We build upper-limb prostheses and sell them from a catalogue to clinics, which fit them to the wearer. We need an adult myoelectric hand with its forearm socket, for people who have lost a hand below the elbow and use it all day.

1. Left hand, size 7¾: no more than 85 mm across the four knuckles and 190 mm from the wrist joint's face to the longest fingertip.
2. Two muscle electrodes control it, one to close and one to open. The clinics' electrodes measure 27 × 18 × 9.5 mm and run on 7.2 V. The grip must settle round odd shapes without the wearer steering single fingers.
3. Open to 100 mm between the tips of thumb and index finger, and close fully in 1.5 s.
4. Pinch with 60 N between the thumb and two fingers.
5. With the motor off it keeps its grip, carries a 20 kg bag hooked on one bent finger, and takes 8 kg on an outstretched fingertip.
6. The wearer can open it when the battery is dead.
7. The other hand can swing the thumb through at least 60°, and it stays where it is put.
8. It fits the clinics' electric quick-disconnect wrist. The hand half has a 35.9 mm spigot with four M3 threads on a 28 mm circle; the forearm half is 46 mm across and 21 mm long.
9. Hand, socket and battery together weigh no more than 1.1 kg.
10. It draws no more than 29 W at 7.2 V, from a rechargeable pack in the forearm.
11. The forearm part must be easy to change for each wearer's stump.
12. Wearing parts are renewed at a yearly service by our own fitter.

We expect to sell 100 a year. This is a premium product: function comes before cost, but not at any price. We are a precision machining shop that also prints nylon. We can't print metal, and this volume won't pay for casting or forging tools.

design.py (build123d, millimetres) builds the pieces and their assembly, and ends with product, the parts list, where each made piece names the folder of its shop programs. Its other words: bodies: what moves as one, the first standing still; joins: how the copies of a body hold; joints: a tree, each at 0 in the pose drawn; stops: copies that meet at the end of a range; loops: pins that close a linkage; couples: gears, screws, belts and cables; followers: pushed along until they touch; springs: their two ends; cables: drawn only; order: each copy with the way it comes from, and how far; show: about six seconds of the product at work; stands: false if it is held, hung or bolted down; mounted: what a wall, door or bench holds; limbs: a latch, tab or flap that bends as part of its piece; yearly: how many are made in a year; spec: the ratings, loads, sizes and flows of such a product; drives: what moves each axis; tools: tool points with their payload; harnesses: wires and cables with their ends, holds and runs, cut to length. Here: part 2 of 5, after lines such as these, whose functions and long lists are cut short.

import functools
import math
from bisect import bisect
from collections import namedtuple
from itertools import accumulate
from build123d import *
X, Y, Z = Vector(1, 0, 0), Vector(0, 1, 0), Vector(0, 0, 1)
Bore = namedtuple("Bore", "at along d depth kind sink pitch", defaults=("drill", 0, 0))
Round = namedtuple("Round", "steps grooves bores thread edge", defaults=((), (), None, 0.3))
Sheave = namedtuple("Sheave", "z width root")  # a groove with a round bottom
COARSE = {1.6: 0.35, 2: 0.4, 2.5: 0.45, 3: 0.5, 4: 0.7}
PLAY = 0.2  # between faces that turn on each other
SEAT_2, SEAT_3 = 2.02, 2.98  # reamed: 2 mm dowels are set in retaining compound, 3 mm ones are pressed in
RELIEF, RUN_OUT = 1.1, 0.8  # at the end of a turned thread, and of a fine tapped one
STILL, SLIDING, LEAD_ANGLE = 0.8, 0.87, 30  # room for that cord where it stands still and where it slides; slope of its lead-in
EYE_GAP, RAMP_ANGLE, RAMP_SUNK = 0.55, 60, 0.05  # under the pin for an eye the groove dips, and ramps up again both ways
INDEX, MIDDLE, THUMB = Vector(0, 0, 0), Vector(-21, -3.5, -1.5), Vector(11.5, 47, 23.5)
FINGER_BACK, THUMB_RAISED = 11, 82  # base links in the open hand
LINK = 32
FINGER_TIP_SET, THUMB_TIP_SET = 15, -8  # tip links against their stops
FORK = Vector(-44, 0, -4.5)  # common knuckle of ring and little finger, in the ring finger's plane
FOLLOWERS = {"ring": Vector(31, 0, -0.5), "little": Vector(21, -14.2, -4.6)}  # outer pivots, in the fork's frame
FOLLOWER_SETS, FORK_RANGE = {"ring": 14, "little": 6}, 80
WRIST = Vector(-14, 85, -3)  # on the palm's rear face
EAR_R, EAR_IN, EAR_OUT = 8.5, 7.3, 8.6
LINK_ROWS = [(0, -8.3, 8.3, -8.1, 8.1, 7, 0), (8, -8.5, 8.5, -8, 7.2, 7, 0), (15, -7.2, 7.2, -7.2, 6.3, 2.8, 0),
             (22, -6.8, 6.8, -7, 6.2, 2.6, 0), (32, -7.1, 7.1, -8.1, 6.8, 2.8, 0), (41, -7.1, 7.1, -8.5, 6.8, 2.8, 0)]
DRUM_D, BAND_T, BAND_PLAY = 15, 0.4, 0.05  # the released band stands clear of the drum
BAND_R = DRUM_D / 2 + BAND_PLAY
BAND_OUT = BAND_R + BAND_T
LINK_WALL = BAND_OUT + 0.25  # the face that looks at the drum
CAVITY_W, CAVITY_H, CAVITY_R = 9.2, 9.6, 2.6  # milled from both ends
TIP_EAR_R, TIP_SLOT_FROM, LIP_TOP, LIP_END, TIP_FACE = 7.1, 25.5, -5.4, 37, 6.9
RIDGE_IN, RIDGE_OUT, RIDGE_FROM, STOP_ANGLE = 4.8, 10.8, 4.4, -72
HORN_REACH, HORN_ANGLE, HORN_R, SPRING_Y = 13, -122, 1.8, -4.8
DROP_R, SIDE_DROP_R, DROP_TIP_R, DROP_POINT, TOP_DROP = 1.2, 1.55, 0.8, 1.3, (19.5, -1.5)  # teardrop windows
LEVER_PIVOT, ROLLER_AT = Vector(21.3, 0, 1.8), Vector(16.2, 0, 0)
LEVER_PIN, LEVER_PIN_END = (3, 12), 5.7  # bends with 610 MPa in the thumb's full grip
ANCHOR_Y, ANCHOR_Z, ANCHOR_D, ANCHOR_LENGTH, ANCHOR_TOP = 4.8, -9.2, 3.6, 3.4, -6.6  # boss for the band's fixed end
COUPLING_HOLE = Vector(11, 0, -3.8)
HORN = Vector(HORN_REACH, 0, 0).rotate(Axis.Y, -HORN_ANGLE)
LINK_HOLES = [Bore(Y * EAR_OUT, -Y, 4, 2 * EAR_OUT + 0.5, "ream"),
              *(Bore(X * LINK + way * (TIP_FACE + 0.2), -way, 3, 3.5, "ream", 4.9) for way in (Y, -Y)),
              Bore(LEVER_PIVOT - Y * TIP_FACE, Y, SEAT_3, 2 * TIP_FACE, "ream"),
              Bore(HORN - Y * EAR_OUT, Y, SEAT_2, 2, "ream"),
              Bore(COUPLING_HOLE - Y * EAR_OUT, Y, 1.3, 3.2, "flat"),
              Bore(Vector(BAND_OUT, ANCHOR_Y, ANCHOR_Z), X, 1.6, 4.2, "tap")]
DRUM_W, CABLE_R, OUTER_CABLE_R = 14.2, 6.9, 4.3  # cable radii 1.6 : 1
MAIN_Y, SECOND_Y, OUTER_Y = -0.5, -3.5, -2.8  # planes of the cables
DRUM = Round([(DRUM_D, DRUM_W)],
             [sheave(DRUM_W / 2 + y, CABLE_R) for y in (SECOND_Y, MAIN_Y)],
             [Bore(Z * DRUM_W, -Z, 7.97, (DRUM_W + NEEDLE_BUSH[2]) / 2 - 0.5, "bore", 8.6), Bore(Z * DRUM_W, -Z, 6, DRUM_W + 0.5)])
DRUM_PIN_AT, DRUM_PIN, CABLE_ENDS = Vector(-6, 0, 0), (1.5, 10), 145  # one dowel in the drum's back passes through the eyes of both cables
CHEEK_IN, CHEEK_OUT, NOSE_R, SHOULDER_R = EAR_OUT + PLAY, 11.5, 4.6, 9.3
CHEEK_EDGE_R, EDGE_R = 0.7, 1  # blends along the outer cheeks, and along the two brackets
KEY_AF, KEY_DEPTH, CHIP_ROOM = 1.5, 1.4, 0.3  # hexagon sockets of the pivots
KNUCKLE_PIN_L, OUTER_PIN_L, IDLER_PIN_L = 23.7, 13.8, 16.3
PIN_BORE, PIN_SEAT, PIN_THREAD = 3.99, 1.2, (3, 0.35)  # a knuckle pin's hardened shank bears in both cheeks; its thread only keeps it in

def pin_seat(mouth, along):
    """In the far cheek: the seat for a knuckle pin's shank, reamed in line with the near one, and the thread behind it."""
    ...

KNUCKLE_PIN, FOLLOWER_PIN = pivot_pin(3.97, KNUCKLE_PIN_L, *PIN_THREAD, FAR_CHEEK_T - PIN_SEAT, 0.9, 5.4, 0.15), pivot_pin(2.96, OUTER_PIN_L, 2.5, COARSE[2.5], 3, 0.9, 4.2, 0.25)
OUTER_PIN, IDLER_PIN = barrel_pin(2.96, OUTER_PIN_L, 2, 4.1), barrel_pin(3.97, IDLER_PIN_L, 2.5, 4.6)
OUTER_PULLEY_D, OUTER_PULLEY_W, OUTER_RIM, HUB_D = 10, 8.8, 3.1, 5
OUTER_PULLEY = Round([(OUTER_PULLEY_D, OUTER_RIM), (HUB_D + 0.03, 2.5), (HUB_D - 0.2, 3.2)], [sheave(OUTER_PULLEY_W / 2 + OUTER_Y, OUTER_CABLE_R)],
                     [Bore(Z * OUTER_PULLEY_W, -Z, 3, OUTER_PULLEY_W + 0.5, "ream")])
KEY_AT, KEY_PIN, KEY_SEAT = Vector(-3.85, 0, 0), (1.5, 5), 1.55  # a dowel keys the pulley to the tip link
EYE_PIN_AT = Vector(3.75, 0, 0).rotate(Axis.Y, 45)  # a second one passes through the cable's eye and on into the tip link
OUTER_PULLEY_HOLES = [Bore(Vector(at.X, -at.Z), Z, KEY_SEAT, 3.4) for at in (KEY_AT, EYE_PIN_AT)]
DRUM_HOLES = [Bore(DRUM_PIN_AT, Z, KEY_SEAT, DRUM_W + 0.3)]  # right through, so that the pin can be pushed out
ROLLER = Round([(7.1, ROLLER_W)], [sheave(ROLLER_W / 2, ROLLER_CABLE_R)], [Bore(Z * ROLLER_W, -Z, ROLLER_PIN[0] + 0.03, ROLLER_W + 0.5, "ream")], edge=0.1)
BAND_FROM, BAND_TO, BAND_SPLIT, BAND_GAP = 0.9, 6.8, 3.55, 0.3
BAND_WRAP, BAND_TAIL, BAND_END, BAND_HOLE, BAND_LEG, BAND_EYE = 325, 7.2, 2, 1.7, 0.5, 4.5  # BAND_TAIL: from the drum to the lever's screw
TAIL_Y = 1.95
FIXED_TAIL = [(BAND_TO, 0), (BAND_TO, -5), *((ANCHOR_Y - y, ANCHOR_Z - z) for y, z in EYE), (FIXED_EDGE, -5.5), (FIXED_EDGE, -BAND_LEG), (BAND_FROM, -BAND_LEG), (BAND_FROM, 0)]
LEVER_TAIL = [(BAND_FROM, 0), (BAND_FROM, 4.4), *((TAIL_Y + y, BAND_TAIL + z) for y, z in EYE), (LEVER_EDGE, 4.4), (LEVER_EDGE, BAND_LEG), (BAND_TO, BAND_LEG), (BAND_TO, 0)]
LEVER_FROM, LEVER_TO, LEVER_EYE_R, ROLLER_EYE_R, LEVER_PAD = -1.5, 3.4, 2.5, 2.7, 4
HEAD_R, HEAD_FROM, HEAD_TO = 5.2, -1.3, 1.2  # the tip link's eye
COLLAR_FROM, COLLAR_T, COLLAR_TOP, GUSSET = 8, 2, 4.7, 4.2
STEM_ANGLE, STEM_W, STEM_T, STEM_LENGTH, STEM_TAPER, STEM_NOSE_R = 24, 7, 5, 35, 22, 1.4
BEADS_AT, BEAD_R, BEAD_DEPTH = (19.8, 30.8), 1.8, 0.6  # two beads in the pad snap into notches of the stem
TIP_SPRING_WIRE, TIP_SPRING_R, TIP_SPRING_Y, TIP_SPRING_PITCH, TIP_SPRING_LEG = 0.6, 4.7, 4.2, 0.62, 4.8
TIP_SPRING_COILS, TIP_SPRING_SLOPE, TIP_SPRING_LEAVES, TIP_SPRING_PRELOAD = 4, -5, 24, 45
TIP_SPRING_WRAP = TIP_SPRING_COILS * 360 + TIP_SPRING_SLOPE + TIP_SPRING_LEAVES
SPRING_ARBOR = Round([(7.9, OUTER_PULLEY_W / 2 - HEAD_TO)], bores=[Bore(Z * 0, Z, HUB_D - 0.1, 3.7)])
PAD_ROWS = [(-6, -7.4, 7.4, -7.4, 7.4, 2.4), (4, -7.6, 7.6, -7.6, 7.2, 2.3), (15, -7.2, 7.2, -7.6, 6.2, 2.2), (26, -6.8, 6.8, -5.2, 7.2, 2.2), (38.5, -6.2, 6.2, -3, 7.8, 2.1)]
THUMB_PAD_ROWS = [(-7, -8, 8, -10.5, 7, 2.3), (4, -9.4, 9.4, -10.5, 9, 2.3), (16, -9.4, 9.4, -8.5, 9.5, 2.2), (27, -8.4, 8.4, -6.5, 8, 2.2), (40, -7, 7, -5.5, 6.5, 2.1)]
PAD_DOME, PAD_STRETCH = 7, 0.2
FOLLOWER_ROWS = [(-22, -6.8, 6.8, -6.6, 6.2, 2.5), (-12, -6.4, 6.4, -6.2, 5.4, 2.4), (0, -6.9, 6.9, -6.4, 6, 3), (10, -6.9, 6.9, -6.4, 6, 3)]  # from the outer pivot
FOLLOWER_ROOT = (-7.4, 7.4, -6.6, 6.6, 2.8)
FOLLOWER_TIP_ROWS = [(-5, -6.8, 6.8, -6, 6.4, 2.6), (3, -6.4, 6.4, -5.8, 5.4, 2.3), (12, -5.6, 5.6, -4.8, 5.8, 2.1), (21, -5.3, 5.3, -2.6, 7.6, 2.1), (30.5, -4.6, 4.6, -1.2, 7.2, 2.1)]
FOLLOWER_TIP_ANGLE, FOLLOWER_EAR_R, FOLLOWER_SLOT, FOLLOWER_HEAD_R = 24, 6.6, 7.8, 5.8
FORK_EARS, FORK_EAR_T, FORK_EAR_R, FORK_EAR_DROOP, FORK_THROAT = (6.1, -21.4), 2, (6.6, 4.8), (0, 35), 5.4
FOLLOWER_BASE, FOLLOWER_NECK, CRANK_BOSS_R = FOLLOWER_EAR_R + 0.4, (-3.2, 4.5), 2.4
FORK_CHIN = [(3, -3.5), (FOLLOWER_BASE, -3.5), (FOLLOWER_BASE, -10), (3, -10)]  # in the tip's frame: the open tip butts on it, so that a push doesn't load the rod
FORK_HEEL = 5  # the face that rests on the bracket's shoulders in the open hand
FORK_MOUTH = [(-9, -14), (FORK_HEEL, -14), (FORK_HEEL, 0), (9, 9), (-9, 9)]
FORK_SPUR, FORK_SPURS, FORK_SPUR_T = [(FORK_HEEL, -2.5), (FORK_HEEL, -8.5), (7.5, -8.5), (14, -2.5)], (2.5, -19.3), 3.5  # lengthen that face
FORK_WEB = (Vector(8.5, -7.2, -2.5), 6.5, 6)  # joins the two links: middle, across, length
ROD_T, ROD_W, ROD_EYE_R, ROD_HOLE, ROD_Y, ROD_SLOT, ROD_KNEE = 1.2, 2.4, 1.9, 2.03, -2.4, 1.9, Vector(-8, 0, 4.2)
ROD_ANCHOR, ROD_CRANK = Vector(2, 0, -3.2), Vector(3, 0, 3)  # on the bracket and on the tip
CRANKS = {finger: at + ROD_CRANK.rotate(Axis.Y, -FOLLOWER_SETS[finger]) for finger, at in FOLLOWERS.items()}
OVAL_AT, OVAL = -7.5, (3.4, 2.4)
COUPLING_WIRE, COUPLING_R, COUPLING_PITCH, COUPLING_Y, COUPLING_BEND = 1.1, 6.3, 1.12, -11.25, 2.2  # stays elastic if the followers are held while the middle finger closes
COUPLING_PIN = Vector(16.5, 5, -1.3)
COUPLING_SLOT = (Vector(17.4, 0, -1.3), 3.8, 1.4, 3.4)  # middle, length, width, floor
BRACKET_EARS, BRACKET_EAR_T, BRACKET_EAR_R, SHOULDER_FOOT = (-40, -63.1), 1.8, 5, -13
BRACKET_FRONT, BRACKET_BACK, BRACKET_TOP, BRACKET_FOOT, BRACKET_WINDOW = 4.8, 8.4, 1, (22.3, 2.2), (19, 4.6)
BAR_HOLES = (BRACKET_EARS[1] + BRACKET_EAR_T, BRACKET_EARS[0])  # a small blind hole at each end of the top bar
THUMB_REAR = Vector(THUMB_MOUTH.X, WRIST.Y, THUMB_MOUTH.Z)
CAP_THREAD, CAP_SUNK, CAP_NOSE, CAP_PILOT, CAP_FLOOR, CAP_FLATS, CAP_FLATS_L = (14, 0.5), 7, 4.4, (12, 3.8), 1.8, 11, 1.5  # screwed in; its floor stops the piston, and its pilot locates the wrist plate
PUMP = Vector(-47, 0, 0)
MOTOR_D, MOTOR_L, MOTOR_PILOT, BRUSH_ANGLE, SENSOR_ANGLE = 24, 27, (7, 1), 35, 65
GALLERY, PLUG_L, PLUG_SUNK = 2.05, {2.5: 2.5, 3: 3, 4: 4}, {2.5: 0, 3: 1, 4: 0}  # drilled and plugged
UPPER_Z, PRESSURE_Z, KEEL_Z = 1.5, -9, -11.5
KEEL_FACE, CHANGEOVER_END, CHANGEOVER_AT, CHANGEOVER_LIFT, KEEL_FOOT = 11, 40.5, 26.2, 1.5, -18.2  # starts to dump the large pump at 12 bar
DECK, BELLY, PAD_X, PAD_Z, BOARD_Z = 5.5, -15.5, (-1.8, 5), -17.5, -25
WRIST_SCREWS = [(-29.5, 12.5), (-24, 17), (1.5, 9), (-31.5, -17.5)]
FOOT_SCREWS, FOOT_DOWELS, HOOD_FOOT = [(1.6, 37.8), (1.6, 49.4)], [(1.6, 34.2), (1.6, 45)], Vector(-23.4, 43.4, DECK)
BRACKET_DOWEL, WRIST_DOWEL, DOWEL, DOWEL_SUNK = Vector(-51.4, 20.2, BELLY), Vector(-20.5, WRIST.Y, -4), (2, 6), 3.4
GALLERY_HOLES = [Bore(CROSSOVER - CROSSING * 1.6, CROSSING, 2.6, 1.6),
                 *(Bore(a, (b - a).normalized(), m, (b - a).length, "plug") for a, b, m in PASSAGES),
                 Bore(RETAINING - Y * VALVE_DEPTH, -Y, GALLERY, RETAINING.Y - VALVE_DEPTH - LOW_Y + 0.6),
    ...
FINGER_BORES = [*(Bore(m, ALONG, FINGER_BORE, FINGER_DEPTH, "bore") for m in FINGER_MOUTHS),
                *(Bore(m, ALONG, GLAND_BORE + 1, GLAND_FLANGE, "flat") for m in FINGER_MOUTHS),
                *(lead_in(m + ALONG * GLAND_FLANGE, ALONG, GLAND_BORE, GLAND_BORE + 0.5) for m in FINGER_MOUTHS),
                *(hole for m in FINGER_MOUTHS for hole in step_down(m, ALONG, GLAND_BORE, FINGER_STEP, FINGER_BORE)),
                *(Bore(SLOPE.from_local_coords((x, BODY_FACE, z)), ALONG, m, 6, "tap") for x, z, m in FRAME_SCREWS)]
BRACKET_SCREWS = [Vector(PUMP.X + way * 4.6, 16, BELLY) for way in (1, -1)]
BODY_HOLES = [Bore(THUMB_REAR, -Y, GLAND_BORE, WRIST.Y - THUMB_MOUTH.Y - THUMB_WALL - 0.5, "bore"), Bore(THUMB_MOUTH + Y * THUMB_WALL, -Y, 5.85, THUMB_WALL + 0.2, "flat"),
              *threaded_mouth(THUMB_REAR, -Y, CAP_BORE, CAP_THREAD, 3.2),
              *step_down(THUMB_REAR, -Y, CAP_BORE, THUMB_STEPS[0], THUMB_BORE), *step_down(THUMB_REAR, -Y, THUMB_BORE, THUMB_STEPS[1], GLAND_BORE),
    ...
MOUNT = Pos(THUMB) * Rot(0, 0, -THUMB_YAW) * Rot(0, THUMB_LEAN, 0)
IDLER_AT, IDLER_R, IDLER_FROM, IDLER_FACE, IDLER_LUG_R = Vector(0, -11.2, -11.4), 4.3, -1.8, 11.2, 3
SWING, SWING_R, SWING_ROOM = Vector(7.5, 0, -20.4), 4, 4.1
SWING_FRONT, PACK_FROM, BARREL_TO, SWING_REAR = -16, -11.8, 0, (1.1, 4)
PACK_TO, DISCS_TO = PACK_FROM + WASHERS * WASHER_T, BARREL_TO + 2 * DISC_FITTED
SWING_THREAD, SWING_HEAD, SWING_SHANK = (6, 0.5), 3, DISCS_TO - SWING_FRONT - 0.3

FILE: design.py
PLATE_OUTLINE = [(SWING_REAR[1], SWING.Z), (SWING_REAR[1], -25), (1, -45), (-11.6, -43), (-11.8, -32), (-18.6, -31.5), (-23.8, -23), (-24.4, -16), (-21, -10.5), (SWING_FRONT, -5.6), (SWING_FRONT, SWING.Z)]
FOOT_T, FOOT_Y, FOOT_FROM = 4, (32.2, 52.4), -1.5
LEG_FROM, ROOT_RELIEF = 5.9, 2  # under the hinge the plate is thickened up to the palm's side; both knuckles stand on this, the front one with a rounded root
YOKE_HOOP_R, YOKE_HOOP_ANGLES = (8.8, 9.7), (218, 270)
YOKE_BEAM = [(-5, -5), (-7.7, -6), (-4, -11.8), (SWING_REAR[1], -11.8), (SWING_REAR[1], -10.5), (4.5, -8.8), (0, -8.8)]
# Behind the idler a solid web joins beam, cheek and barrel, and takes the cable's 760 N straight to the hinge, with 268 MPa in its worst corner
WEB_FROM, YOKE_WEB = -5.7, [(CHEEK_IN, -6), (CHEEK_IN, SWING.Z), (4.9, -23.4), (IDLER_FACE - IDLER_PIN_L, IDLER_AT.Z - IDLER_LUG_R), (IDLER_FACE - IDLER_PIN_L, -6)]
YOKE_HOLES = [Bore(Vector(MAIN_Y, -CABLE_R, -4), -Z, 2.2, 5.5, "flat"),
              Bore(X * CHEEK_OUT, -X, PIN_BORE, 3, "ream", 5.8), *pin_seat(-X * CHEEK_IN, -X),
              Bore(IDLER_AT + X * CHEEK_OUT, -X, 8, CHEEK_OUT - IDLER_FACE, "flat"), Bore(IDLER_AT + X * IDLER_FACE, -X, 4, 3, "ream", 5.6),
              Bore(IDLER_AT + X * (IDLER_FACE - IDLER_PIN_L), X, 4, 3.3, "ream", 5),
              Bore(SWING + Y * BARREL_TO, -Y, 4, BARREL_TO - PACK_TO + 0.2, "ream")]
SWING_HOLES = [Bore(SWING + Y * SWING_REAR[1], -Y, SWING_THREAD[0], 4, "tap", pitch=SWING_THREAD[1]), Bore(SWING + Y * PACK_FROM, -Y, 4, PACK_FROM - SWING_FRONT, "ream")]
FOOT_HOLES = [Bore(Vector(*at, PAD_Z - FOOT_T), Z, 3.2, FOOT_T + 0.2) for at in FOOT_SCREWS]
FOOT_SEATS = [Bore(Vector(*at, PAD_Z - FOOT_T), Z, SEAT_2, FOOT_T + 0.2, "ream") for at in FOOT_DOWELS]

# ---------------------------------------------------------------- springs: wire, outside, active coils, free length
KNUCKLE_SPRING, EQUALISER_SPRING = (0.5, 4.8, 56, 34.6), (0.7, 8.4, 4, 16.5)
KNUCKLE_TENSION = 1.4  # initial tension: newtons that are wound into a knuckle spring's closed coils
# The piston springs beat the seals' drag in the open hand. The thumb's is the stronger, so that on shared oil it meets the fingers pad to pad.
# They give 6 to 14 and 9 to 39 N, at 770 and 750 MPa at the end of the stroke: a third of the wire's strength.
FINGER_PISTON_SPRING, THUMB_PISTON_SPRING = (0.75, 8.6, 13, 42.8), (1.1, 9.7, 9, 30)
CHANGEOVER_SPRING, VALVE_SPRING, RELEASE_SPRING = (0.4, 2.3, 16, 14.2), (0.15, 1.5, 12, 6), (0.6, 3.1, 11, 12.1)
SPAN, POST_NECK, ANCHOR_REACH = 38, 1.4, 8.8  # between the two posts of a knuckle spring in the open hand
HOOKED = SPAN + POST_NECK + KNUCKLE_SPRING[0]
DIGITS = [*(Pos(k) * Rot(0, 0, -90) * Rot(0, FINGER_BACK, 0) for k in (INDEX, MIDDLE)), MOUNT * Rot(0, 0, 90) * Rot(0, THUMB_RAISED - 180, 0)]
SIDES = (1, 1, -1)  # the thumb is a mirrored finger
HORNS = [(digit * Pos(HORN + Y * (side * SPRING_Y))).position for digit, side in zip(DIGITS, SIDES)]
HOOKS = [horn + Vector(way).normalized() * SPAN for horn, way in zip(HORNS, ((0, 32, -8), (0, 32, -6.8), (-2, 20, -32)))]
HOOK_WAYS = (X, -X, X)
HOOK_HOLES = [Bore(hook - way * mouth, -way, SEAT_2, 8, "ream") for hook, mouth, way in zip(HOOKS, (2.6, 2.8, 2.8), HOOK_WAYS)]
HORN_POST, ANCHOR_POST = (Round([(SEAT_2 + 0.02, reach + 1.2)], [(reach - 0.5, 1, POST_NECK)], edge=0.15) for reach in (EAR_OUT + SPRING_Y, ANCHOR_REACH))

# ---------------------------------------------------------------- wrist, board and socket
WRIST_D, WRIST_T = 52, 9
WRIST_PLATE = Round([(WRIST_D - 3, WRIST_D, 2), (WRIST_D, WRIST_T - 2)], [(4, 0.8, WRIST_D - 1), (6.4, 0.8, WRIST_D - 1)], [Bore(Z * WRIST_T, -Z, 36, 5, "flat")], edge=0.5)
PLUG_D, PLUG_LENGTH, UNIT_D, UNIT_LENGTH, COAX_D, COAX_LENGTH = 40, 15, 46, 21, 20, 8  # electric quick-disconnect wrist
UNIT_SOCKET = ("Nano-Fit 4", Vector(0, -4), (8.7, 6.7, 6.2))  # plug, place, recess
WRIST_NETS = ["OPEN", "CLOSE", "GND", "+BATT"]
PLUG_SCREWS = [Vector(14, 0, 0).rotate(Axis.Z, 45 + 90 * k) for k in range(4)]
LEAD_HOLE, SCALLOP_AT = Vector(1.5, 12), Vector(PUMP.X - WRIST.X, WRIST.Z - PUMP.Z)  # in the wrist plate's frame
SCALLOP_D, SCALLOP_DEPTH = MOTOR_D + 1, 3.2  # lets the motor draw back with the wrist in place
WRIST_HOLES = [*(Bore(Vector(x - WRIST.X, WRIST.Z - z), Z, 2.5, 5.5, "tap") for x, z in WRIST_SCREWS),
               *(Bore(at, Z, 3.2, 4.3, "drill", 6.9) for at in PLUG_SCREWS), Bore(LEAD_HOLE, Z, 8, 4.3),
               *(Bore(Vector(at.X - WRIST.X, WRIST.Z - at.Z), Z, d, 4.2, "ream") for at, d in ((THUMB_REAR, CAP_PILOT[0]), (WRIST_DOWEL, SEAT_2)))]
BOARD_X, BOARD_Y, BOARD_T, BOARD_R = (-53, -3), (42, 77), 1, 3  # on the back of the hand
BUTTON, BUTTON_D, TONGUE, SWITCH_H, BUTTON_GAP = Vector(-20, 61), 7, 12, 1.5, 0.4
COVER_GAP, COVER_T, COVER_DEPTH, COVER_RIM = 0.3, 1.8, 2.4, 1
SOCKET_Y, SOCKET_WALL, LINER_WALL = WRIST.Y + WRIST_T + 0.5, 2.5, 2
SOCKET_ROWS = [(0, -27, 26, -27, 26, 2), (20, -30, 26, -31.5, 26, 2), (55, -40, 24, -39, 24, 2), (105, -57, 22, -53, 23, 2.1),
               (150, -68, 21, -57, 31, 2.2, -12), (185, -73, 20, -53, 56, 2.3, 2), (215, -75.5, 21, -51, 64, 2.4, 5)]
LINER_ROWS = [(92, -44, 8, -42, 17, 2), (124, -49, 10, -49, 21, 2.1), (150, -60, 14.5, -52.5, 27.5, 2.2, -10),
              (185, -69.5, 16.5, -49.5, 52, 2.3, 2), (215, -70.5, 16.5, -46.5, 60, 2.4, 5)]
LINER_SIDES = (0, 0, 1, 3, 3)  # toward the elbow the side walls thicken evenly, so that the screws' inserts end blind behind a smooth skin
STUMP_ROWS = [(x, y0 + more, y1 - more, *rest) for (x, y0, y1, *rest), more in zip(LINER_ROWS, LINER_SIDES)]
BRIM = [(112, 90), (118, 21), (146, 22), (176, 34), (187, 14), (201, 0), (206, -14), (190, -36), (150, -90), (230, -90), (230, 90)]  # cut away, seen from the side
BRIM_R, BRIM_ROLL, LINER_DOME, EPICONDYLE, LINER_TRIM = 8, 20, 20, 189, Vector(9, 0, -4)
SEAM_AT, SEAM_W, SEAM_DEPTH = 8, 0.8, 0.4
SEAT_LENGTH, LINER_PAD, LINER_INSERT, LINER_WAY = 17, 5.15, 3, Vector(1, -0.035, 0.155)
SADDLE_X, SADDLE_ZS, SADDLE_PLAY = (105, 111), [(-60, -37), (12, 30)], 0.1  # two ribs seat the liner's dome, so that the shell can't rock on its two screws
BATTERY, BATTERY_AT, CRADLE_WALL = (52, 35, 21), Vector(64, -9, -10.5), 1.5  # two 103450 cells
JUNCTION_X, JUNCTION_Y, JUNCTION_T, JUNCTION_POSTS, JUNCTION_STAND = (-14, 14), (-12.5, 12.5), 1.6, [(10.5, 8), (10.5, -8)], 4  # a board under the cradle
JUNCTION_HEADERS = {"wrist": (-9.5, -2), "battery": (5.5, 8)}  # first and last pin
NANO_MOUTH, NANO_PEG, NANO_PEG_D = 10.4, 7.18, 1.7  # a Nano-Fit header: from its pins to its mouth, and to its two pegs
JUNCTION = Plane(origin=BATTERY_AT + Vector(JUNCTION_X[1] + 0.5, -3, -BATTERY[2] / 2 - CRADLE_WALL - JUNCTION_STAND), x_dir=X, z_dir=-Z)
CHARGE_PLUG = ("JST PH 2", Vector(-21, 0, -BATTERY[2] / 2), (4.7, 6, 4.7))  # plug, place on the battery, recess
JACK, JACK_WAY, JACK_L, JACK_BOSS = Vector(28, -3, -33.3), Z.rotate(Axis.Y, 12), 13, (3.9, 17)  # charging socket, M8 x 1, under the forearm
ELECTRODE, ELECTRODES_AT = (27, 9.5, 18), [(Vector(123, -44.3, -13), -21), (Vector(123, 5.8, -13), 8)]  # middle and slope of the face on the skin


# ================================================================ shapes that several pieces use
SIDE = Plane(origin=(0, 0, 0), x_dir=X, z_dir=-Y)  # a digit seen from the side
FROM_BASE = (Align.CENTER, Align.CENTER, Align.MIN)


def section(x, y0, y1, z0, z1, n, mid):
    """The outline across X at x, widest at height mid. n: 2 is an ellipse, 6 nearly square."""
    y, half, edges = (y0 + y1) / 2, (y1 - y0) / 2, []
    for high in (z1 - mid, z0 - mid):
        turns = [k * math.pi / 400 for k in range(401)]
        rise = [abs(math.sin(t)) ** (2 / n) if 0 < k < 400 else 0 for k, t in enumerate(turns)]
        fine = [(y + half * math.copysign(abs(math.cos(t)) ** (2 / n), math.cos(t)), mid + high * r) for t, r in zip(turns, rise)]
        run = [0, *accumulate(math.dist(a, b) for a, b in zip(fine, fine[1:]))]
        spots = [(bisect(run, s := run[-1] * k / 12) - 1, s) for k in range(1, 12)]
        points = [fine[0], *([a + (b - a) * (s - run[i]) / (run[i + 1] - run[i]) for a, b in zip(fine[i], fine[i + 1])] for i, s in spots), fine[-1]]
        ways = [Z * math.copysign(run[-1] / 12, way * high) for way in (1, -1)]
        edges.append(Edge.make_spline([Vector(x, *p) for p in points], ways, parameters=list(range(13)), scale=False))
    return Wire(edges)


def domed(row, depth):
    """Rows that close an end over depth."""
    x, y0, y1, z0, z1, n, mid = row
    y = (y0 + y1) / 2
    return [(x + depth * (1 - math.sqrt(1 - f * f)), y + (y0 - y) * f, y + (y1 - y) * f, mid + (z0 - mid) * f, mid + (z1 - mid) * f, n, mid)
            for f in (0.12, 0.2, 0.3, 0.4, 0.5, 0.6, 0.7, 0.8, 0.87, 0.93, 0.97, 0.99, 1)]


def even(rows, count):
    """Rows at even steps, on curves that pass through the given ones and never overshoot them."""
    steps = [math.hypot(b[0] - a[0], max(abs(v - u) for u, v in zip(a[1:5], b[1:5]))) for a, b in zip(rows, rows[1:])]
    rates = [[(v - u) / h for u, v in zip(a, b)] for a, b, h in zip(rows, rows[1:], steps)]
    slopes = [rates[0], *([2 * p * q / (p + q) if p * q > 0 else 0 for p, q in zip(a, b)] for a, b in zip(rates, rates[1:])), rates[-1]]
    out = []
    for i in range(count):
        s, k = i * sum(steps) / (count - 1), 0
        while k < len(steps) - 1 and s > steps[k]:
            s, k = s - steps[k], k + 1
        t, h = s / steps[k], steps[k]
        out.append([(1 + 2 * t) * (1 - t) ** 2 * a + t * (1 - t) ** 2 * h * p + t * t * (3 - 2 * t) * b + t * t * (t - 1) * h * q
                    for a, b, p, q in zip(rows[k], rows[k + 1], slopes[k], slopes[k + 1])])
    return out


def skin(rows, wall=0, start=0, end=0, at=Plane.XY):
    """A smooth solid along X through rows (x, y0, y1, z0, z1, n, mid). start, end: depth of a dome. With wall: the room inside."""
    rows = [(r[0], r[1] + wall, r[2] - wall, r[3] + wall, r[4] - wall, r[5], r[6] if len(r) > 6 else (r[3] + r[4]) / 2) for r in rows]
    first, last = (rows[0][0] + (wall if start else -wall), *rows[0][1:]), (rows[-1][0] + (-wall if end else wall), *rows[-1][1:])
    rows = (domed(first, start - wall) if start else [first]) + rows[1:-1] + (domed(last, wall - end)[::-1] if end else [last])
    return Solid.make_loft([at * section(*r) for r in even(rows, 26 if start or end else 16)])


def rod(start, way, length, d, d_end=None):
    """A cylinder, or a cone that ends at d_end."""
    plane = Plane(origin=start, z_dir=way)
    return Solid.make_cylinder(d / 2, length, plane) if d_end is None else Solid.make_cone(d / 2, d_end / 2, length, plane)


def block(xs, ys, zs):
    return Solid.make_box(xs[1] - xs[0], ys[1] - ys[0], zs[1] - zs[0], Plane(origin=(xs[0], ys[0], zs[0])))


def polar(r, degrees):
    return r * math.cos(math.radians(degrees)), r * math.sin(math.radians(degrees))


def outline(points):
    """A face through the points, whichever way round they run."""
    face = Face(Wire.make_polygon([Vector(*p) for p in points]))
    return face if face.normal_at().Z > 0 else -face


def cuts(hole):
    """The tools that make a hole, in turn: (tool, diameter, depth at full diameter)."""
    pitch = hole.pitch or COARSE.get(hole.d)
    pilot = round(round(hole.d, 1) - (0.15 if hole.d < 13 else 0.25), 2)
    if hole.kind == "plug":
        return [("drill", round(hole.d - pitch, 2), hole.depth), ("tap", hole.d, PLUG_SUNK[hole.d] + PLUG_L[hole.d] + 5 * pitch)]
    if hole.kind == "tap":
        return [("drill", round(hole.d - pitch, 2), hole.depth + (RUN_OUT if hole.pitch else 1.6 * pitch)), ("tap", hole.d, hole.depth)]
    if hole.kind in ("ream", "bore"):
        return [("drill" if hole.kind == "ream" else "flat", pilot, hole.depth + 0.5), ("ream", hole.d, hole.depth)]
    if hole.kind == "seat":
        return [("flat", round(hole.d, 1) - 0.5, hole.depth + 0.5), ("ream", hole.d, hole.depth)]
    return [(hole.kind, hole.d, hole.depth)]


def recess_edge(hole):
    """(radius, depth) along an undercut: 45 degrees where an O-ring leaves the bore, and a lead-in where it enters it again."""
    rise = (hole.d - hole.sink) / 2
    return [(hole.sink / 2, -rise), (hole.d / 2, 0), (hole.d / 2, hole.depth), (hole.sink / 2, hole.depth + rise / math.tan(math.radians(LEAD_ANGLE)))]


def flipped(holes):
    """The holes of a mirrored piece."""
    return [h._replace(at=Vector(h.at.X, -h.at.Y, h.at.Z), along=Vector(h.along.X, -h.along.Y, h.along.Z)) for h in holes]


def drill(holes):
    """Takes the holes out of the piece that is being built."""
    for hole in holes:
        edge = [(0, 0)]
        for tool, d, depth in reversed(cuts(hole)):
            edge += [(d / 2, edge[-1][1]), (d / 2, depth)]
        edge.append((0, depth + (0.3 * d if tool == "drill" else 0)))
        if hole.kind == "recess":
            edge = recess_edge(hole)
            edge += [(0, edge[-1][1]), (0, edge[0][1])]
        elif hole.kind == "lead":
            edge[1] = (hole.sink / 2, 0)
        elif hole.sink:
            edge[1:2] = [(hole.sink / 2, 0), (hole.d / 2, (hole.sink - hole.d) / 2)]
        room = Solid.revolve(Plane.XZ * outline(edge), 360, Axis.Z)
        add(Plane(origin=hole.at, z_dir=hole.along) * room, mode=Mode.SUBTRACT)


def contour(piece):
    """(radius, z) along the outside of a turned piece, with its edges chamfered and without its grooves."""
    points, z = [(0, 0)], 0
    for step in piece.steps:
        points += [p for p in ((step[0] / 2, z), (step[-2] / 2, z + step[-1])) if p != points[-1]]
        z += step[-1]
    points.append((0, z))
    out = []
    for (r0, z0), (r, z), (r1, z1) in zip(points, points[1:], points[2:]):
        rising, falling = z0 == z and r0 < r == r1, z1 == z and r1 < r == r0
        shoulder = r - (r0 if rising else r1)
        c = 0 if z1 - z0 <= 2 * piece.edge else shoulder if shoulder < piece.edge + 0.25 else piece.edge
        out += [(r - c, z), (r, z + c)] if rising and c else [(r, z - c), (r - c, z)] if falling and c else [(r, z)]
    return [p for k, p in enumerate(out) if k == 0 or math.dist(p, out[k - 1]) > 1e-6]


def half_section(piece):
    edge = contour(piece)
    with BuildSketch(Plane.XZ) as half:
        add(outline([(0, 0), *edge, (0, edge[-1][1])]))
        for groove in piece.grooves:
            z, width, root = groove
            with Locations((root / 2, z)):
                (SlotOverall if isinstance(groove, Sheave) else Rectangle)(max(r for r, _ in edge), width, align=Align.MIN, mode=Mode.SUBTRACT)
    return half.sketch


def turned(piece, holes=()):
    with BuildPart() as part:
        revolve(half_section(piece), Axis.Z)
        drill([*piece.bores, *holes])
    return part.part


def with_flats(piece, across, z, length):
    """A turned piece with two flats for a spanner."""
    with BuildPart() as part:
        add(turned(piece))
        with Locations(*((0, way * (across / 2 + 1), z) for way in (1, -1))):
            Box(3 * across, 2, length, align=FROM_BASE, mode=Mode.SUBTRACT)
    return part.part


def pivot(piece):
    """A turned piece with a hexagon socket broached in its pilot hole."""
    pilot = piece.bores[0]
    with BuildPart() as part:
        add(turned(piece))
        with BuildSketch(Plane.XY.offset(contour(piece)[-1][1])):
            RegularPolygon(pilot.d / 2 + 0.02, 6, major_radius=False)
        extrude(amount=CHIP_ROOM - pilot.depth, mode=Mode.SUBTRACT)
    return part.part


def mirrored(shape):
    """The thumb faces the fingers, so its pieces are their mirror images."""
    with BuildPart() as part:
        mirror(shape, about=Plane.XZ)
    return part.part


def tube(inside, outside, length):
    with BuildPart() as part:
        with BuildSketch():
            Circle(outside / 2)
            Circle(inside / 2, mode=Mode.SUBTRACT)
        extrude(amount=length)
    return part.part


def bent_wire(d, start, heading, toward, moves):
    """A wire along the bender's moves: ("FEED", mm), ("TURN", degrees), ("BEND", degrees, radius, pitch). Coils are drawn as a ring."""
    at = start
    with BuildPart() as part:
        for move, amount, *rest in moves:
            if move == "FEED":
                add(rod(at, heading, amount, d))
                at += heading * amount
            elif move == "TURN":
                toward = toward.rotate(Axis((0, 0, 0), heading), amount)
            else:
                radius, rise = rest[0], rest[1] * amount / 360
                centre, about = at + toward * radius, Axis((0, 0, 0), heading.cross(toward))
                if rise:
                    with Locations(Plane(origin=centre + about.direction * (min(rise, 0) - 0.52 * d), z_dir=about.direction)):
                        add(tube(2 * radius - 1.04 * d, 2 * radius + 1.04 * d, abs(rise) + 1.04 * d))
                else:
                    add(Solid.revolve(Face(Wire.make_circle(d / 2, Plane(origin=at, z_dir=heading))), amount, Axis(centre, about.direction)))
                heading, toward = heading.rotate(about, amount), toward.rotate(about, amount)
                at = centre - toward * radius + about.direction * rise
    return part.part


def cheek_outline(stop, tail):
    """Side view (y, z) of a knuckle's cheek: round nose, the shoulder that stops the open link, and the tail."""
    with BuildSketch() as cheek:
        Circle(NOSE_R)
        add(outline([(0, 0), polar(SHOULDER_R, stop), *tail]))
    return cheek.sketch


# ================================================================ driven digits
def teardrop(plane, r):
    slope = 180 - math.degrees(math.acos((r - DROP_TIP_R) / DROP_POINT))
    (x0, y0), (x1, y1) = polar(r, slope), polar(DROP_TIP_R, slope)
    with BuildSketch(plane) as drop:
        Circle(r)
        with Locations((-DROP_POINT, 0)):
            Circle(DROP_TIP_R)
        add(outline([(x0, y0), (x1 - DROP_POINT, y1), (x1 - DROP_POINT, -y1), (x0, -y0)]))
    return drop.sketch

def make_finger_base_link(holes=LINK_HOLES):
    """Hollow link with a fork at each end."""
    with BuildPart() as ears:
        add(rod(-Y * EAR_OUT, Y, 2 * EAR_OUT, 2 * EAR_R))
        chamfer(ears.edges().filter_by(GeomType.CIRCLE), 0.4)
        with BuildSketch(SIDE.offset(EAR_IN)):  # horn for the return spring
            with Locations((HORN.X, HORN.Z)):
                Circle(HORN_R)
            with Locations(Rot(0, 0, HORN_ANGLE)):
                add(outline([(0, -5), (HORN_REACH, -HORN_R), (HORN_REACH, HORN_R), (0, 5)]))
        extrude(amount=EAR_OUT - EAR_IN)
    with BuildPart() as ridge:  # runs round the cheek's nose and stops on its shoulder
        with BuildSketch(SIDE.offset(-EAR_IN)):
            Circle(EAR_R - 0.5)
            Circle(RIDGE_IN, mode=Mode.SUBTRACT)
            add(outline([(0, 0), polar(NOSE_R, STOP_ANGLE + 20), polar(6.4, STOP_ANGLE + 0.2), polar(12, STOP_ANGLE + 0.2),
                         (12, -12), (12, 12), (RIDGE_FROM, 12), (RIDGE_FROM, 0)]), mode=Mode.INTERSECT)
        extrude(amount=EAR_IN - RIDGE_OUT)
        fillet(ridge.edges().group_by(Axis.Y)[-1].sort_by(SortBy.LENGTH)[-1], 1)
    with BuildPart() as part:
        add(skin(LINK_ROWS))
        with BuildSketch(SIDE):  # round ears at the outer joint, over a lip that stops the tip link
            add(outline([(LINK, -12), (LINK + 12, -12), (LINK + 12, 12), (LINK, 12)]))
            with Locations((LINK, 0)):
                Circle(TIP_EAR_R, mode=Mode.SUBTRACT)
            add(outline([(LINK, 0), (LINK, -12), (LIP_END, -12), (LIP_END, 0)]), mode=Mode.SUBTRACT)
        extrude(amount=EAR_OUT, both=True, mode=Mode.SUBTRACT)
        for way in (1, -1):
            add(block((TIP_SLOT_FROM - 3, LINK + 12), sorted((way * TIP_FACE, way * 12)), (-12, 12)), mode=Mode.SUBTRACT)
        add(ears.part)
        add(ridge.part)
        with BuildSketch(Plane.YZ.offset(BAND_OUT - 1)):
            with Locations((ANCHOR_Y, ANCHOR_Z + 2)):
                SlotCenterToCenter(4, ANCHOR_D, rotation=90)
        extrude(amount=ANCHOR_LENGTH + 1)
        add(block((-20, BAND_OUT), (-EAR_IN, EAR_IN), (-20, 20)), mode=Mode.SUBTRACT)
        add(block((0, LINK_WALL), (-EAR_IN, EAR_IN), (ANCHOR_TOP, 20)), mode=Mode.SUBTRACT)
        add(tip_slot(), mode=Mode.SUBTRACT)
        with BuildSketch(Plane.YZ):
            RectangleRounded(CAVITY_W, CAVITY_H, CAVITY_R)
        extrude(amount=LINK, mode=Mode.SUBTRACT)
        extrude(teardrop(Plane(origin=(*TOP_DROP, 3)), DROP_R), amount=6, mode=Mode.SUBTRACT)
        extrude(teardrop(Plane(origin=LEVER_PIVOT + Y * LEVER_PIN_END, x_dir=X, z_dir=Y), SIDE_DROP_R), amount=3, mode=Mode.SUBTRACT)
        drill(holes)
    return part.part


def make_thumb_base_link(holes=LINK_HOLES):
    return mirrored(make_finger_base_link(holes))


def tip_slot():
    with BuildPart() as slot:
        with BuildSketch(Plane.XY.offset(LIP_TOP)):
            with Locations((TIP_SLOT_FROM + 12, 0)):
                RectangleRounded(24, CAVITY_W, CAVITY_R)
        extrude(amount=15)
    return slot.part


STEM = Plane(origin=(COLLAR_FROM, 0, 0), x_dir=X.rotate(Axis.Y, -STEM_ANGLE), z_dir=Z.rotate(Axis.Y, -STEM_ANGLE))


def stem(under=0):
    with BuildPart() as part:
        with BuildSketch(Plane(origin=STEM.origin, x_dir=STEM.x_dir, z_dir=Y)):
            half, nose = (STEM_T - under) / 2, Vector(STEM_LENGTH - STEM_NOSE_R, STEM_NOSE_R - STEM_T / 2)
            add(outline([(-STEM_T, -half), (nose.X, -half), nose + Vector(*polar(STEM_NOSE_R - under / 2, 79)), (STEM_TAPER, half), (-STEM_T, half)]))
            with Locations(nose):
                Circle(STEM_NOSE_R - under / 2)
            with Locations(*((at, way * (STEM_T / 2 + BEAD_R - BEAD_DEPTH)) for at, way in zip(BEADS_AT, (1, -1)))):
                Circle(BEAD_R, mode=Mode.SUBTRACT)
            with Locations(Rot(0, 0, STEM_ANGLE)):  # gusset at the collar
                Rectangle(STEM_T, GUSSET - under, align=(Align.MIN, Align.MAX))
        extrude(amount=(STEM_W - under) / 2, both=True)
        split(bisect_by=Plane.YZ.offset(COLLAR_FROM), keep=Keep.TOP)
    return part.part


def tip_link_holes(set_angle):
    way = X.rotate(Axis.Y, set_angle - TIP_SPRING_LEAVES)
    leg = way.rotate(Axis.Y, 90) * TIP_SPRING_R + Y * (TIP_SPRING_Y - TIP_SPRING_PITCH * TIP_SPRING_WRAP / 360)
    return [Bore(Y * HEAD_TO, -Y, HUB_D, HEAD_TO - HEAD_FROM + 0.3, "ream"), Bore(leg + way * 3, way, TIP_SPRING_WIRE + 0.2, 6.4),
            *(Bore(at + Y * HEAD_TO, -Y, KEY_SEAT, HEAD_TO - HEAD_FROM + 0.3) for at in (KEY_AT, EYE_PIN_AT))]


FINGER_TIP_HOLES, THUMB_TIP_HOLES = tip_link_holes(FINGER_TIP_SET), tip_link_holes(THUMB_TIP_SET)


def tip_link(set_angle, holes):
    with BuildPart() as part:
        with BuildSketch(SIDE.offset(-HEAD_TO)):
            Circle(HEAD_R)
            Rectangle(COLLAR_FROM - COLLAR_T, 2 * (COLLAR_TOP - PLAY), align=(Align.MIN, Align.CENTER))
            with Locations(Rot(0, 0, -set_angle)):  # heel, on the base link's lip
                add(outline([(0, 0), (0, -HEAD_R), (2.5, LIP_TOP), (5, LIP_TOP), (7.3, -3.3)]))
        extrude(amount=HEAD_TO - HEAD_FROM)
        add(block((COLLAR_FROM - COLLAR_T, COLLAR_FROM), (PLAY - CAVITY_W / 2, CAVITY_W / 2 - PLAY), (-HEAD_R if set_angle > 0 else -4.5, COLLAR_TOP)))
        add(stem())
        drill(holes)
    return part.part


def make_finger_tip_link(holes=FINGER_TIP_HOLES):
    return tip_link(FINGER_TIP_SET, holes)


def make_thumb_tip_link(holes=THUMB_TIP_HOLES):
    return mirrored(tip_link(THUMB_TIP_SET, holes))


def pad_skin(rows):
    with BuildPart() as part:
        add(skin(rows, end=PAD_DOME, at=STEM))
        split(bisect_by=Plane.YZ.offset(COLLAR_FROM), keep=Keep.TOP)
    return part.part


def pad(rows):
    """x runs along the stem."""
    with BuildPart() as part:
        add(STEM.to_local_coords(pad_skin(rows)))
        add(STEM.to_local_coords(stem(PAD_STRETCH)), mode=Mode.SUBTRACT)
    return part.part


def make_finger_pad():
    return pad(PAD_ROWS)


def make_thumb_pad():
    return pad(THUMB_PAD_ROWS)


def dip(groove, pin_at):
    """A groove's floor under the pin for an eye: the points along ramp, blend, flat, blend and ramp, and the blends' radius."""
    floor, ramp = pin_at.length - KEY_PIN[0] / 2 - EYE_GAP, groove.root / 2 - RAMP_SUNK
    out = Vector(*polar(1, RAMP_ANGLE))
    blend = (floor - ramp * out.X) / (1 - out.X)
    half = [out * ramp + out.rotate(Axis.Z, 90) * ramp, out * ramp, out * (ramp - blend) + X * blend]
    turn = math.degrees(math.atan2(-pin_at.Z, pin_at.X))
    return [p.rotate(Axis.Z, turn) for p in (*half, *(Vector(p.X, -p.Y) for p in half[::-1]))], blend


def pinned_sheave(piece, holes, pin_at):
    with BuildPart() as part:
        add(turned(piece, holes))
        for groove in piece.grooves:
            (a, b, c, d, e, f), blend = dip(groove, pin_at)
            with BuildSketch(Plane.XY.offset(groove.z)):
                with BuildLine():
                    Polyline(e, f, 2 * f, 3 * d, 3 * c, 2 * a, a, b)
                    RadiusArc(b, c, blend)
                    Line(c, d)
                    RadiusArc(d, e, blend)
                make_face()
            extrude(amount=groove.width, dir=Z, mode=Mode.SUBTRACT)
    return part.part


def make_drum():
    return pinned_sheave(DRUM, DRUM_HOLES, DRUM_PIN_AT)


def make_outer_pulley():
    return pinned_sheave(OUTER_PULLEY, OUTER_PULLEY_HOLES, EYE_PIN_AT)


def make_thumb_outer_pulley():
    return mirrored(make_outer_pulley())


def make_spring_arbor():
    return turned(SPRING_ARBOR)


def make_roller():
    return turned(ROLLER)


def make_horn_post():
    return turned(HORN_POST)


def make_anchor_post():
    return turned(ANCHOR_POST)


def make_knuckle_pin():
    return pivot(KNUCKLE_PIN)


def make_outer_pin():
    return turned(OUTER_PIN)


def make_follower_pin():
    return pivot(FOLLOWER_PIN)


def make_idler_pin():
    return turned(IDLER_PIN)


TAIL = Plane(origin=Vector(BAND_OUT, 0, BAND_TAIL).rotate(Axis.Y, -BAND_WRAP), x_dir=Z.rotate(Axis.Y, -BAND_WRAP), z_dir=X.rotate(Axis.Y, -BAND_WRAP))  # where the band lies on the lever
TAIL_SCREW = TAIL.origin + Y * TAIL_Y
LEVER_HOLES = [*(Bore(at + Y * LEVER_TO, -Y, d, LEVER_TO - LEVER_FROM + 0.3, "ream") for at, d in ((LEVER_PIVOT, LEVER_PIN[0] + 0.03), (ROLLER_AT, SEAT_3))),
               Bore(TAIL_SCREW, TAIL.z_dir, 1.6, 3.3, "tap")]


def make_finger_band():
    """Wraps the drum. Its two tails pass each other: one is screwed to the link, the other to the lever."""
    with BuildPart() as part:
        with BuildSketch():
            with Locations((BAND_R, BAND_FROM)):
                Rectangle(BAND_T, BAND_TO - BAND_FROM, align=Align.MIN)
        revolve(axis=Axis((0, 0, 0), -Y), revolution_arc=BAND_WRAP)
        for tail, angle in ((FIXED_TAIL, 0), (LEVER_TAIL, BAND_WRAP)):
            with BuildSketch(Plane(Rot(0, -angle, 0) * Plane.YZ.offset(BAND_R).location)):
                add(outline(tail))
            extrude(amount=BAND_T)
        drill([Bore(Vector(BAND_OUT, ANCHOR_Y, ANCHOR_Z), -X, BAND_HOLE, 1), Bore(TAIL_SCREW, -TAIL.z_dir, BAND_HOLE, 1)])
    return part.part


def make_thumb_band():
    return mirrored(make_finger_band())


def make_finger_lever(holes=LEVER_HOLES):
    """The second cable lifts its roller, and its far end draws the band tight."""
    low, high = (TAIL.origin + TAIL.x_dir * (way * LEVER_PAD / 2) for way in (-1, 1))
    with BuildPart() as part:
        with BuildSketch(SIDE.offset(-LEVER_TO)):
            above, below = X.rotate(Axis.Y, -98), X.rotate(Axis.Y, 68.5)
            eyes = [LEVER_PIVOT + above * LEVER_EYE_R, LEVER_PIVOT + below * LEVER_EYE_R, ROLLER_AT + below * ROLLER_EYE_R, ROLLER_AT - Z * ROLLER_EYE_R]
            add(outline([(p.X, p.Z) for p in (low, high, *eyes, low + TAIL.z_dir * LEVER_PAD)]))
            for at, radius in ((ROLLER_AT, ROLLER_EYE_R), (LEVER_PIVOT, LEVER_EYE_R)):
                with Locations((at.X, at.Z)):
                    Circle(radius)
        extrude(amount=LEVER_TO - LEVER_FROM)
        drill(holes)
    return part.part


def make_thumb_lever(holes=LEVER_HOLES):
    return mirrored(make_finger_lever(holes))


TIP_SPRING_WAY = X.rotate(Axis.Y, TIP_SPRING_SLOPE)
TIP_SPRING = (TIP_SPRING_WIRE, TIP_SPRING_WAY.rotate(Axis.Y, 90) * TIP_SPRING_R - TIP_SPRING_WAY * TIP_SPRING_LEG + Y * TIP_SPRING_Y, TIP_SPRING_WAY, TIP_SPRING_WAY.rotate(Axis.Y, -90),
              [("FEED", TIP_SPRING_LEG), ("BEND", TIP_SPRING_WRAP, TIP_SPRING_R, TIP_SPRING_PITCH), ("FEED", 7.3)])


def make_finger_tip_spring():
    """One leg lies on the base link's lip, the other sticks in the tip link's collar."""
    return bent_wire(*TIP_SPRING)


def make_thumb_tip_spring():
    return mirrored(make_finger_tip_spring())


# ================================================================ ring and little finger
def make_follower_fork():
    """Both base links in one piece, with an ear at each side."""
    with BuildPart() as part:
        for pivot_at, set_angle in zip(FOLLOWERS.values(), FOLLOWER_SETS.values()):
            link, side = Plane(origin=pivot_at), SIDE.shift_origin((pivot_at.X, 0, pivot_at.Z))
            with BuildPart(mode=Mode.PRIVATE) as mouth:  # what leaves two round ears and the chin between them
                with BuildSketch(side):
                    with Locations(Rot(0, 0, set_angle)):
                        add(outline([(0, 0), (0, 10), (14, 10), (14, -10), FORK_CHIN[2], FORK_CHIN[1], (FOLLOWER_EAR_R - 0.1, 0)]))
                    Circle(FOLLOWER_EAR_R, mode=Mode.SUBTRACT)
                extrude(amount=30, both=True)
                with BuildSketch(link):
                    with Locations((3.4, 0)):
                        RectangleRounded(20, FOLLOWER_SLOT, 1)
                extrude(amount=10, both=True)
                with BuildSketch(side):
                    with Locations(Rot(0, 0, set_angle)):
                        add(outline(FORK_CHIN))
                    Circle(FOLLOWER_HEAD_R + 0.3, mode=Mode.SUBTRACT)
                extrude(amount=30, both=True, mode=Mode.SUBTRACT)
            y0, y1, z0, z1, n = FOLLOWER_ROOT
            root = (1 - pivot_at.X, y0, y1, z0 - pivot_at.Z / 2, z1 - pivot_at.Z / 2, n)
            add(skin([root, *(r for r in FOLLOWER_ROWS if r[0] > root[0] + 5)], at=link) - mouth.part)
        add(rod(FORK_WEB[0] - Y * FORK_WEB[2] / 2, Y, FORK_WEB[2], FORK_WEB[1]))
        with BuildSketch(SIDE.offset(-FORK_EARS[0])):
            add(outline(FORK_MOUTH))
            Circle(FORK_THROAT)
        extrude(amount=FORK_EARS[0] - FORK_EARS[1] - FORK_EAR_T, mode=Mode.SUBTRACT)
        for y in FORK_SPURS:
            with BuildSketch(SIDE.offset(-y)):
                add(outline(FORK_SPUR))
            extrude(amount=-FORK_SPUR_T)
        for y, radius, droop in zip(FORK_EARS, FORK_EAR_R, FORK_EAR_DROOP):
            with BuildPart(mode=Mode.PRIVATE) as ear:
                with BuildSketch(SIDE.offset(-y - FORK_EAR_T)):
                    with Locations(Rot(0, 0, -droop) * Pos(3, 0)):
                        Ellipse(radius + 2.5, radius)
                extrude(amount=FORK_EAR_T)
                fillet(ear.edges().filter_by(GeomType.ELLIPSE), 0.8)
            add(ear.part)
        for pivot_at, crank, way in zip(FOLLOWERS.values(), CRANKS.values(), (Y, -Y)):  # way for the rod, which comes out on the palm side
            with BuildSketch(SIDE.offset(-pivot_at.Y - ROD_Y)):
                add(outline([(0, -5.2), (8, -5), (pivot_at.X, pivot_at.Z - 1), (pivot_at.X, 9), (pivot_at.X - 13, 9), (pivot_at.X - 15, pivot_at.Z + 5.4), (0, 2)]))
            extrude(amount=ROD_SLOT / 2, both=True, mode=Mode.SUBTRACT)
            with BuildSketch(SIDE.offset(-pivot_at.Y - 3)):
                with Locations((pivot_at.X + OVAL_AT - 1.5, pivot_at.Z)):
                    Ellipse(OVAL[0] / 2, OVAL[1] / 2)
            extrude(amount=-4.2, mode=Mode.SUBTRACT)
            drill([Bore(crank + way * 7.2, -way, 2.1, 4, "flat")])
        middle, length, width, floor = COUPLING_SLOT
        with BuildSketch(SIDE.offset(-floor)):
            with Locations((middle.X, middle.Z)):
                SlotOverall(length, width)
        extrude(amount=-6, mode=Mode.SUBTRACT)
        drill(FORK_HOLES)
    return part.part


FORK_HOLES = [*(Bore(Y * (y + FORK_EAR_T), -Y, 3.2, FORK_EAR_T + 0.4) for y in FORK_EARS),
              *(hole for at, way in zip(FOLLOWERS.values(), (Y, -Y))
                for hole in (Bore(at + way * (TIP_FACE + 0.2), -way, 3.2, 3.5, "flat", 5), Bore(at - way * (TIP_FACE + 0.2), way, 3.5, 3.5, "flat"))),  # the second takes an insert
              Bore(ROD_ANCHOR + Y * (FORK_EARS[1] + FORK_EAR_T), -Y, 2.2, FORK_EAR_T + 0.4)]
FOLLOWER_TIP_HOLES = [Bore(Y * FOLLOWER_SLOT / 2, -Y, 3.2, FOLLOWER_SLOT), Bore(ROD_CRANK + Y * FOLLOWER_SLOT / 2, -Y, 2.1, 6, "flat")]


def make_follower_tip():
    half, base = FOLLOWER_SLOT / 2 - 0.3, FOLLOWER_BASE
    with BuildPart() as part:
        add(skin(FOLLOWER_TIP_ROWS, end=PAD_DOME - 0.5, at=Plane(origin=X * base, x_dir=X.rotate(Axis.Y, -FOLLOWER_TIP_ANGLE), z_dir=Z.rotate(Axis.Y, -FOLLOWER_TIP_ANGLE))))
        split(bisect_by=Plane.YZ.offset(base), keep=Keep.TOP)
        with BuildSketch(SIDE.offset(-half)):
            Circle(FOLLOWER_HEAD_R)
            with Locations((0, FOLLOWER_NECK[0])):
                Rectangle(base, FOLLOWER_NECK[1] - FOLLOWER_NECK[0], align=Align.MIN)
            with Locations((ROD_CRANK.X, ROD_CRANK.Z)):
                Circle(CRANK_BOSS_R)
        extrude(amount=half - ROD_Y - ROD_T / 2 - PLAY)
        add(rod(-Y * half, Y, half, 4.4))
        drill(FOLLOWER_TIP_HOLES)
    return part.part


ROD_HOLES = {finger: [Bore(Vector(at.X, at.Z, ROD_T), -Z, ROD_HOLE, ROD_T + 0.5, "ream") for at in (ROD_ANCHOR, crank)] for finger, crank in CRANKS.items()}


def follower_rod(finger):
    """Crosses from the back of the knuckle to the palm side of the outer joint, and so curls the tip."""
    anchor, knee, crank = ROD_ANCHOR, FOLLOWERS[finger] + ROD_KNEE, CRANKS[finger]
    with BuildPart() as part:
        with BuildSketch():
            for a, b in ((anchor, knee), (knee, crank)):
                SlotCenterPoint(((a.X + b.X) / 2, (a.Z + b.Z) / 2), (b.X, b.Z), ROD_W)
            with Locations((anchor.X, anchor.Z), (crank.X, crank.Z)):
                Circle(ROD_EYE_R)
        extrude(amount=ROD_T)
        drill(ROD_HOLES[finger])
    return part.part


def make_ring_rod():
    return follower_rod("ring")


def make_little_rod():
    return follower_rod("little")


def coupling_leg(end, side):
    """The direction and length of the leg that leaves the coil toward a point."""
    return end.normalized().rotate(Axis.Y, side * math.degrees(math.asin(COUPLING_R / end.length))), math.sqrt(end.length ** 2 - COUPLING_R ** 2)


COUPLING_END = (DIGITS[1].inverse() * Pos(FORK) * Rot(0, 0, -90) * Pos(COUPLING_PIN)).position
(FIRST_WAY, FIRST_LEG), (LAST_WAY, LAST_LEG) = coupling_leg(COUPLING_HOLE, -1), coupling_leg(Vector(COUPLING_END.X, 0, COUPLING_END.Z), 1)
COUPLING_SPRING = (COUPLING_WIRE, COUPLING_HOLE - Y * 5.6, -Y, -FIRST_WAY,
                   [("FEED", -COUPLING_Y - 5.6 - COUPLING_BEND), ("BEND", 90, COUPLING_BEND, 0), ("FEED", round(FIRST_LEG - COUPLING_BEND, 2)), ("TURN", -90),
                    ("BEND", round(900 + FIRST_WAY.get_angle(LAST_WAY), 1), COUPLING_R, -COUPLING_PITCH), ("FEED", round(LAST_LEG - COUPLING_BEND, 2)), ("TURN", -90),
                    ("BEND", 90, COUPLING_BEND, 0), ("FEED", 2.8)])


def make_coupling_spring():
    """Coiled round the middle knuckle: one leg sticks in the middle finger, the other runs in the fork's slot."""
    return bent_wire(*COUPLING_SPRING)


ROD_PINS = {finger: Vector(FORK.X + at.Y + ROD_Y - ROD_T / 2 - 0.1, FORK.Y - ROD_ANCHOR.X, FORK.Z + ROD_ANCHOR.Z) for finger, at in FOLLOWERS.items()}  # on the lugs' faces
BRACKET_HOLES = [Bore(Vector(BRACKET_EARS[1], FORK.Y, FORK.Z), X, SEAT_3, BRACKET_EARS[0] - BRACKET_EARS[1] + BRACKET_EAR_T + 0.2, "ream"),  # both ears in line
                 Bore(ROD_PINS["little"] - X * BRACKET_EAR_T, X, SEAT_2, ROD_PINS["ring"].X - BRACKET_EARS[1] + 0.2, "ream"),
                 Bore(Vector(PUMP.X, BRACKET_FRONT, KEEL_Z), Y, 2.7, KEEL_FACE - BRACKET_FRONT + 0.2),
                 *(Bore(Vector(x, (BRACKET_FRONT + BRACKET_BACK - EDGE_R) / 2, BRACKET_TOP), -Z, 1.3, 1) for x in BAR_HOLES),
                 Bore(BRACKET_DOWEL - Z * BRACKET_FOOT[1], Z, SEAT_2, BRACKET_FOOT[1] + 0.2, "ream"),
                 *(Bore(at - Z * BRACKET_FOOT[1], Z, 2.7, BRACKET_FOOT[1] + 0.2) for at in BRACKET_SCREWS)]


def make_follower_bracket(holes=BRACKET_HOLES):
    left, right, (toe, sole) = BRACKET_EARS[1], BRACKET_EARS[0] + BRACKET_EAR_T, BRACKET_FOOT
    with BuildPart() as part:
        with BuildSketch(Plane.YZ.offset(left)):
            add(outline([(BRACKET_FRONT, BRACKET_TOP), (BRACKET_BACK, BRACKET_TOP), (BRACKET_BACK, -9), (KEEL_FACE, -9), (KEEL_FACE, BELLY),
                         (toe, BELLY), (toe, BELLY - sole), (BRACKET_BACK, BELLY - sole), (BRACKET_FRONT, -14)]))
        extrude(amount=right - left)
        fillet(part.edges().group_by(Axis.Z)[-1].sort_by(Axis.Y)[-1], EDGE_R)
        with BuildSketch(Plane.XZ):
            with Locations(((left + right) / 2, FORK.Z + 1.1)):
                RectangleRounded(*BRACKET_WINDOW, 1.8)
        extrude(amount=-KEEL_FACE, mode=Mode.SUBTRACT)
        for x in BRACKET_EARS:
            with BuildSketch(Plane.YZ.offset(x)):
                with Locations((FORK.Y, FORK.Z)):
                    Circle(BRACKET_EAR_R)
                add(outline([(FORK.Y, FORK.Z + BRACKET_EAR_R), (BRACKET_FRONT, BRACKET_TOP), (BRACKET_FRONT, SHOULDER_FOOT - 1), (FORK.Y - FORK_HEEL, SHOULDER_FOOT), (FORK.Y - FORK_HEEL, FORK.Z)]))
            extrude(amount=BRACKET_EAR_T)
        lug = ROD_PINS["ring"]
        with BuildSketch(Plane.YZ.offset(lug.X)):
            with Locations((lug.Y, lug.Z)):
                Circle(2)
                Rectangle(BRACKET_FRONT - lug.Y, 4, align=(Align.MIN, Align.CENTER))
        extrude(amount=-BRACKET_EAR_T)
        drill(holes)
    return part.part


# ================================================================ palm
PALM_HOLES = [*FINGER_BORES, *BODY_HOLES, *HOOK_HOLES, *GALLERY_HOLES]
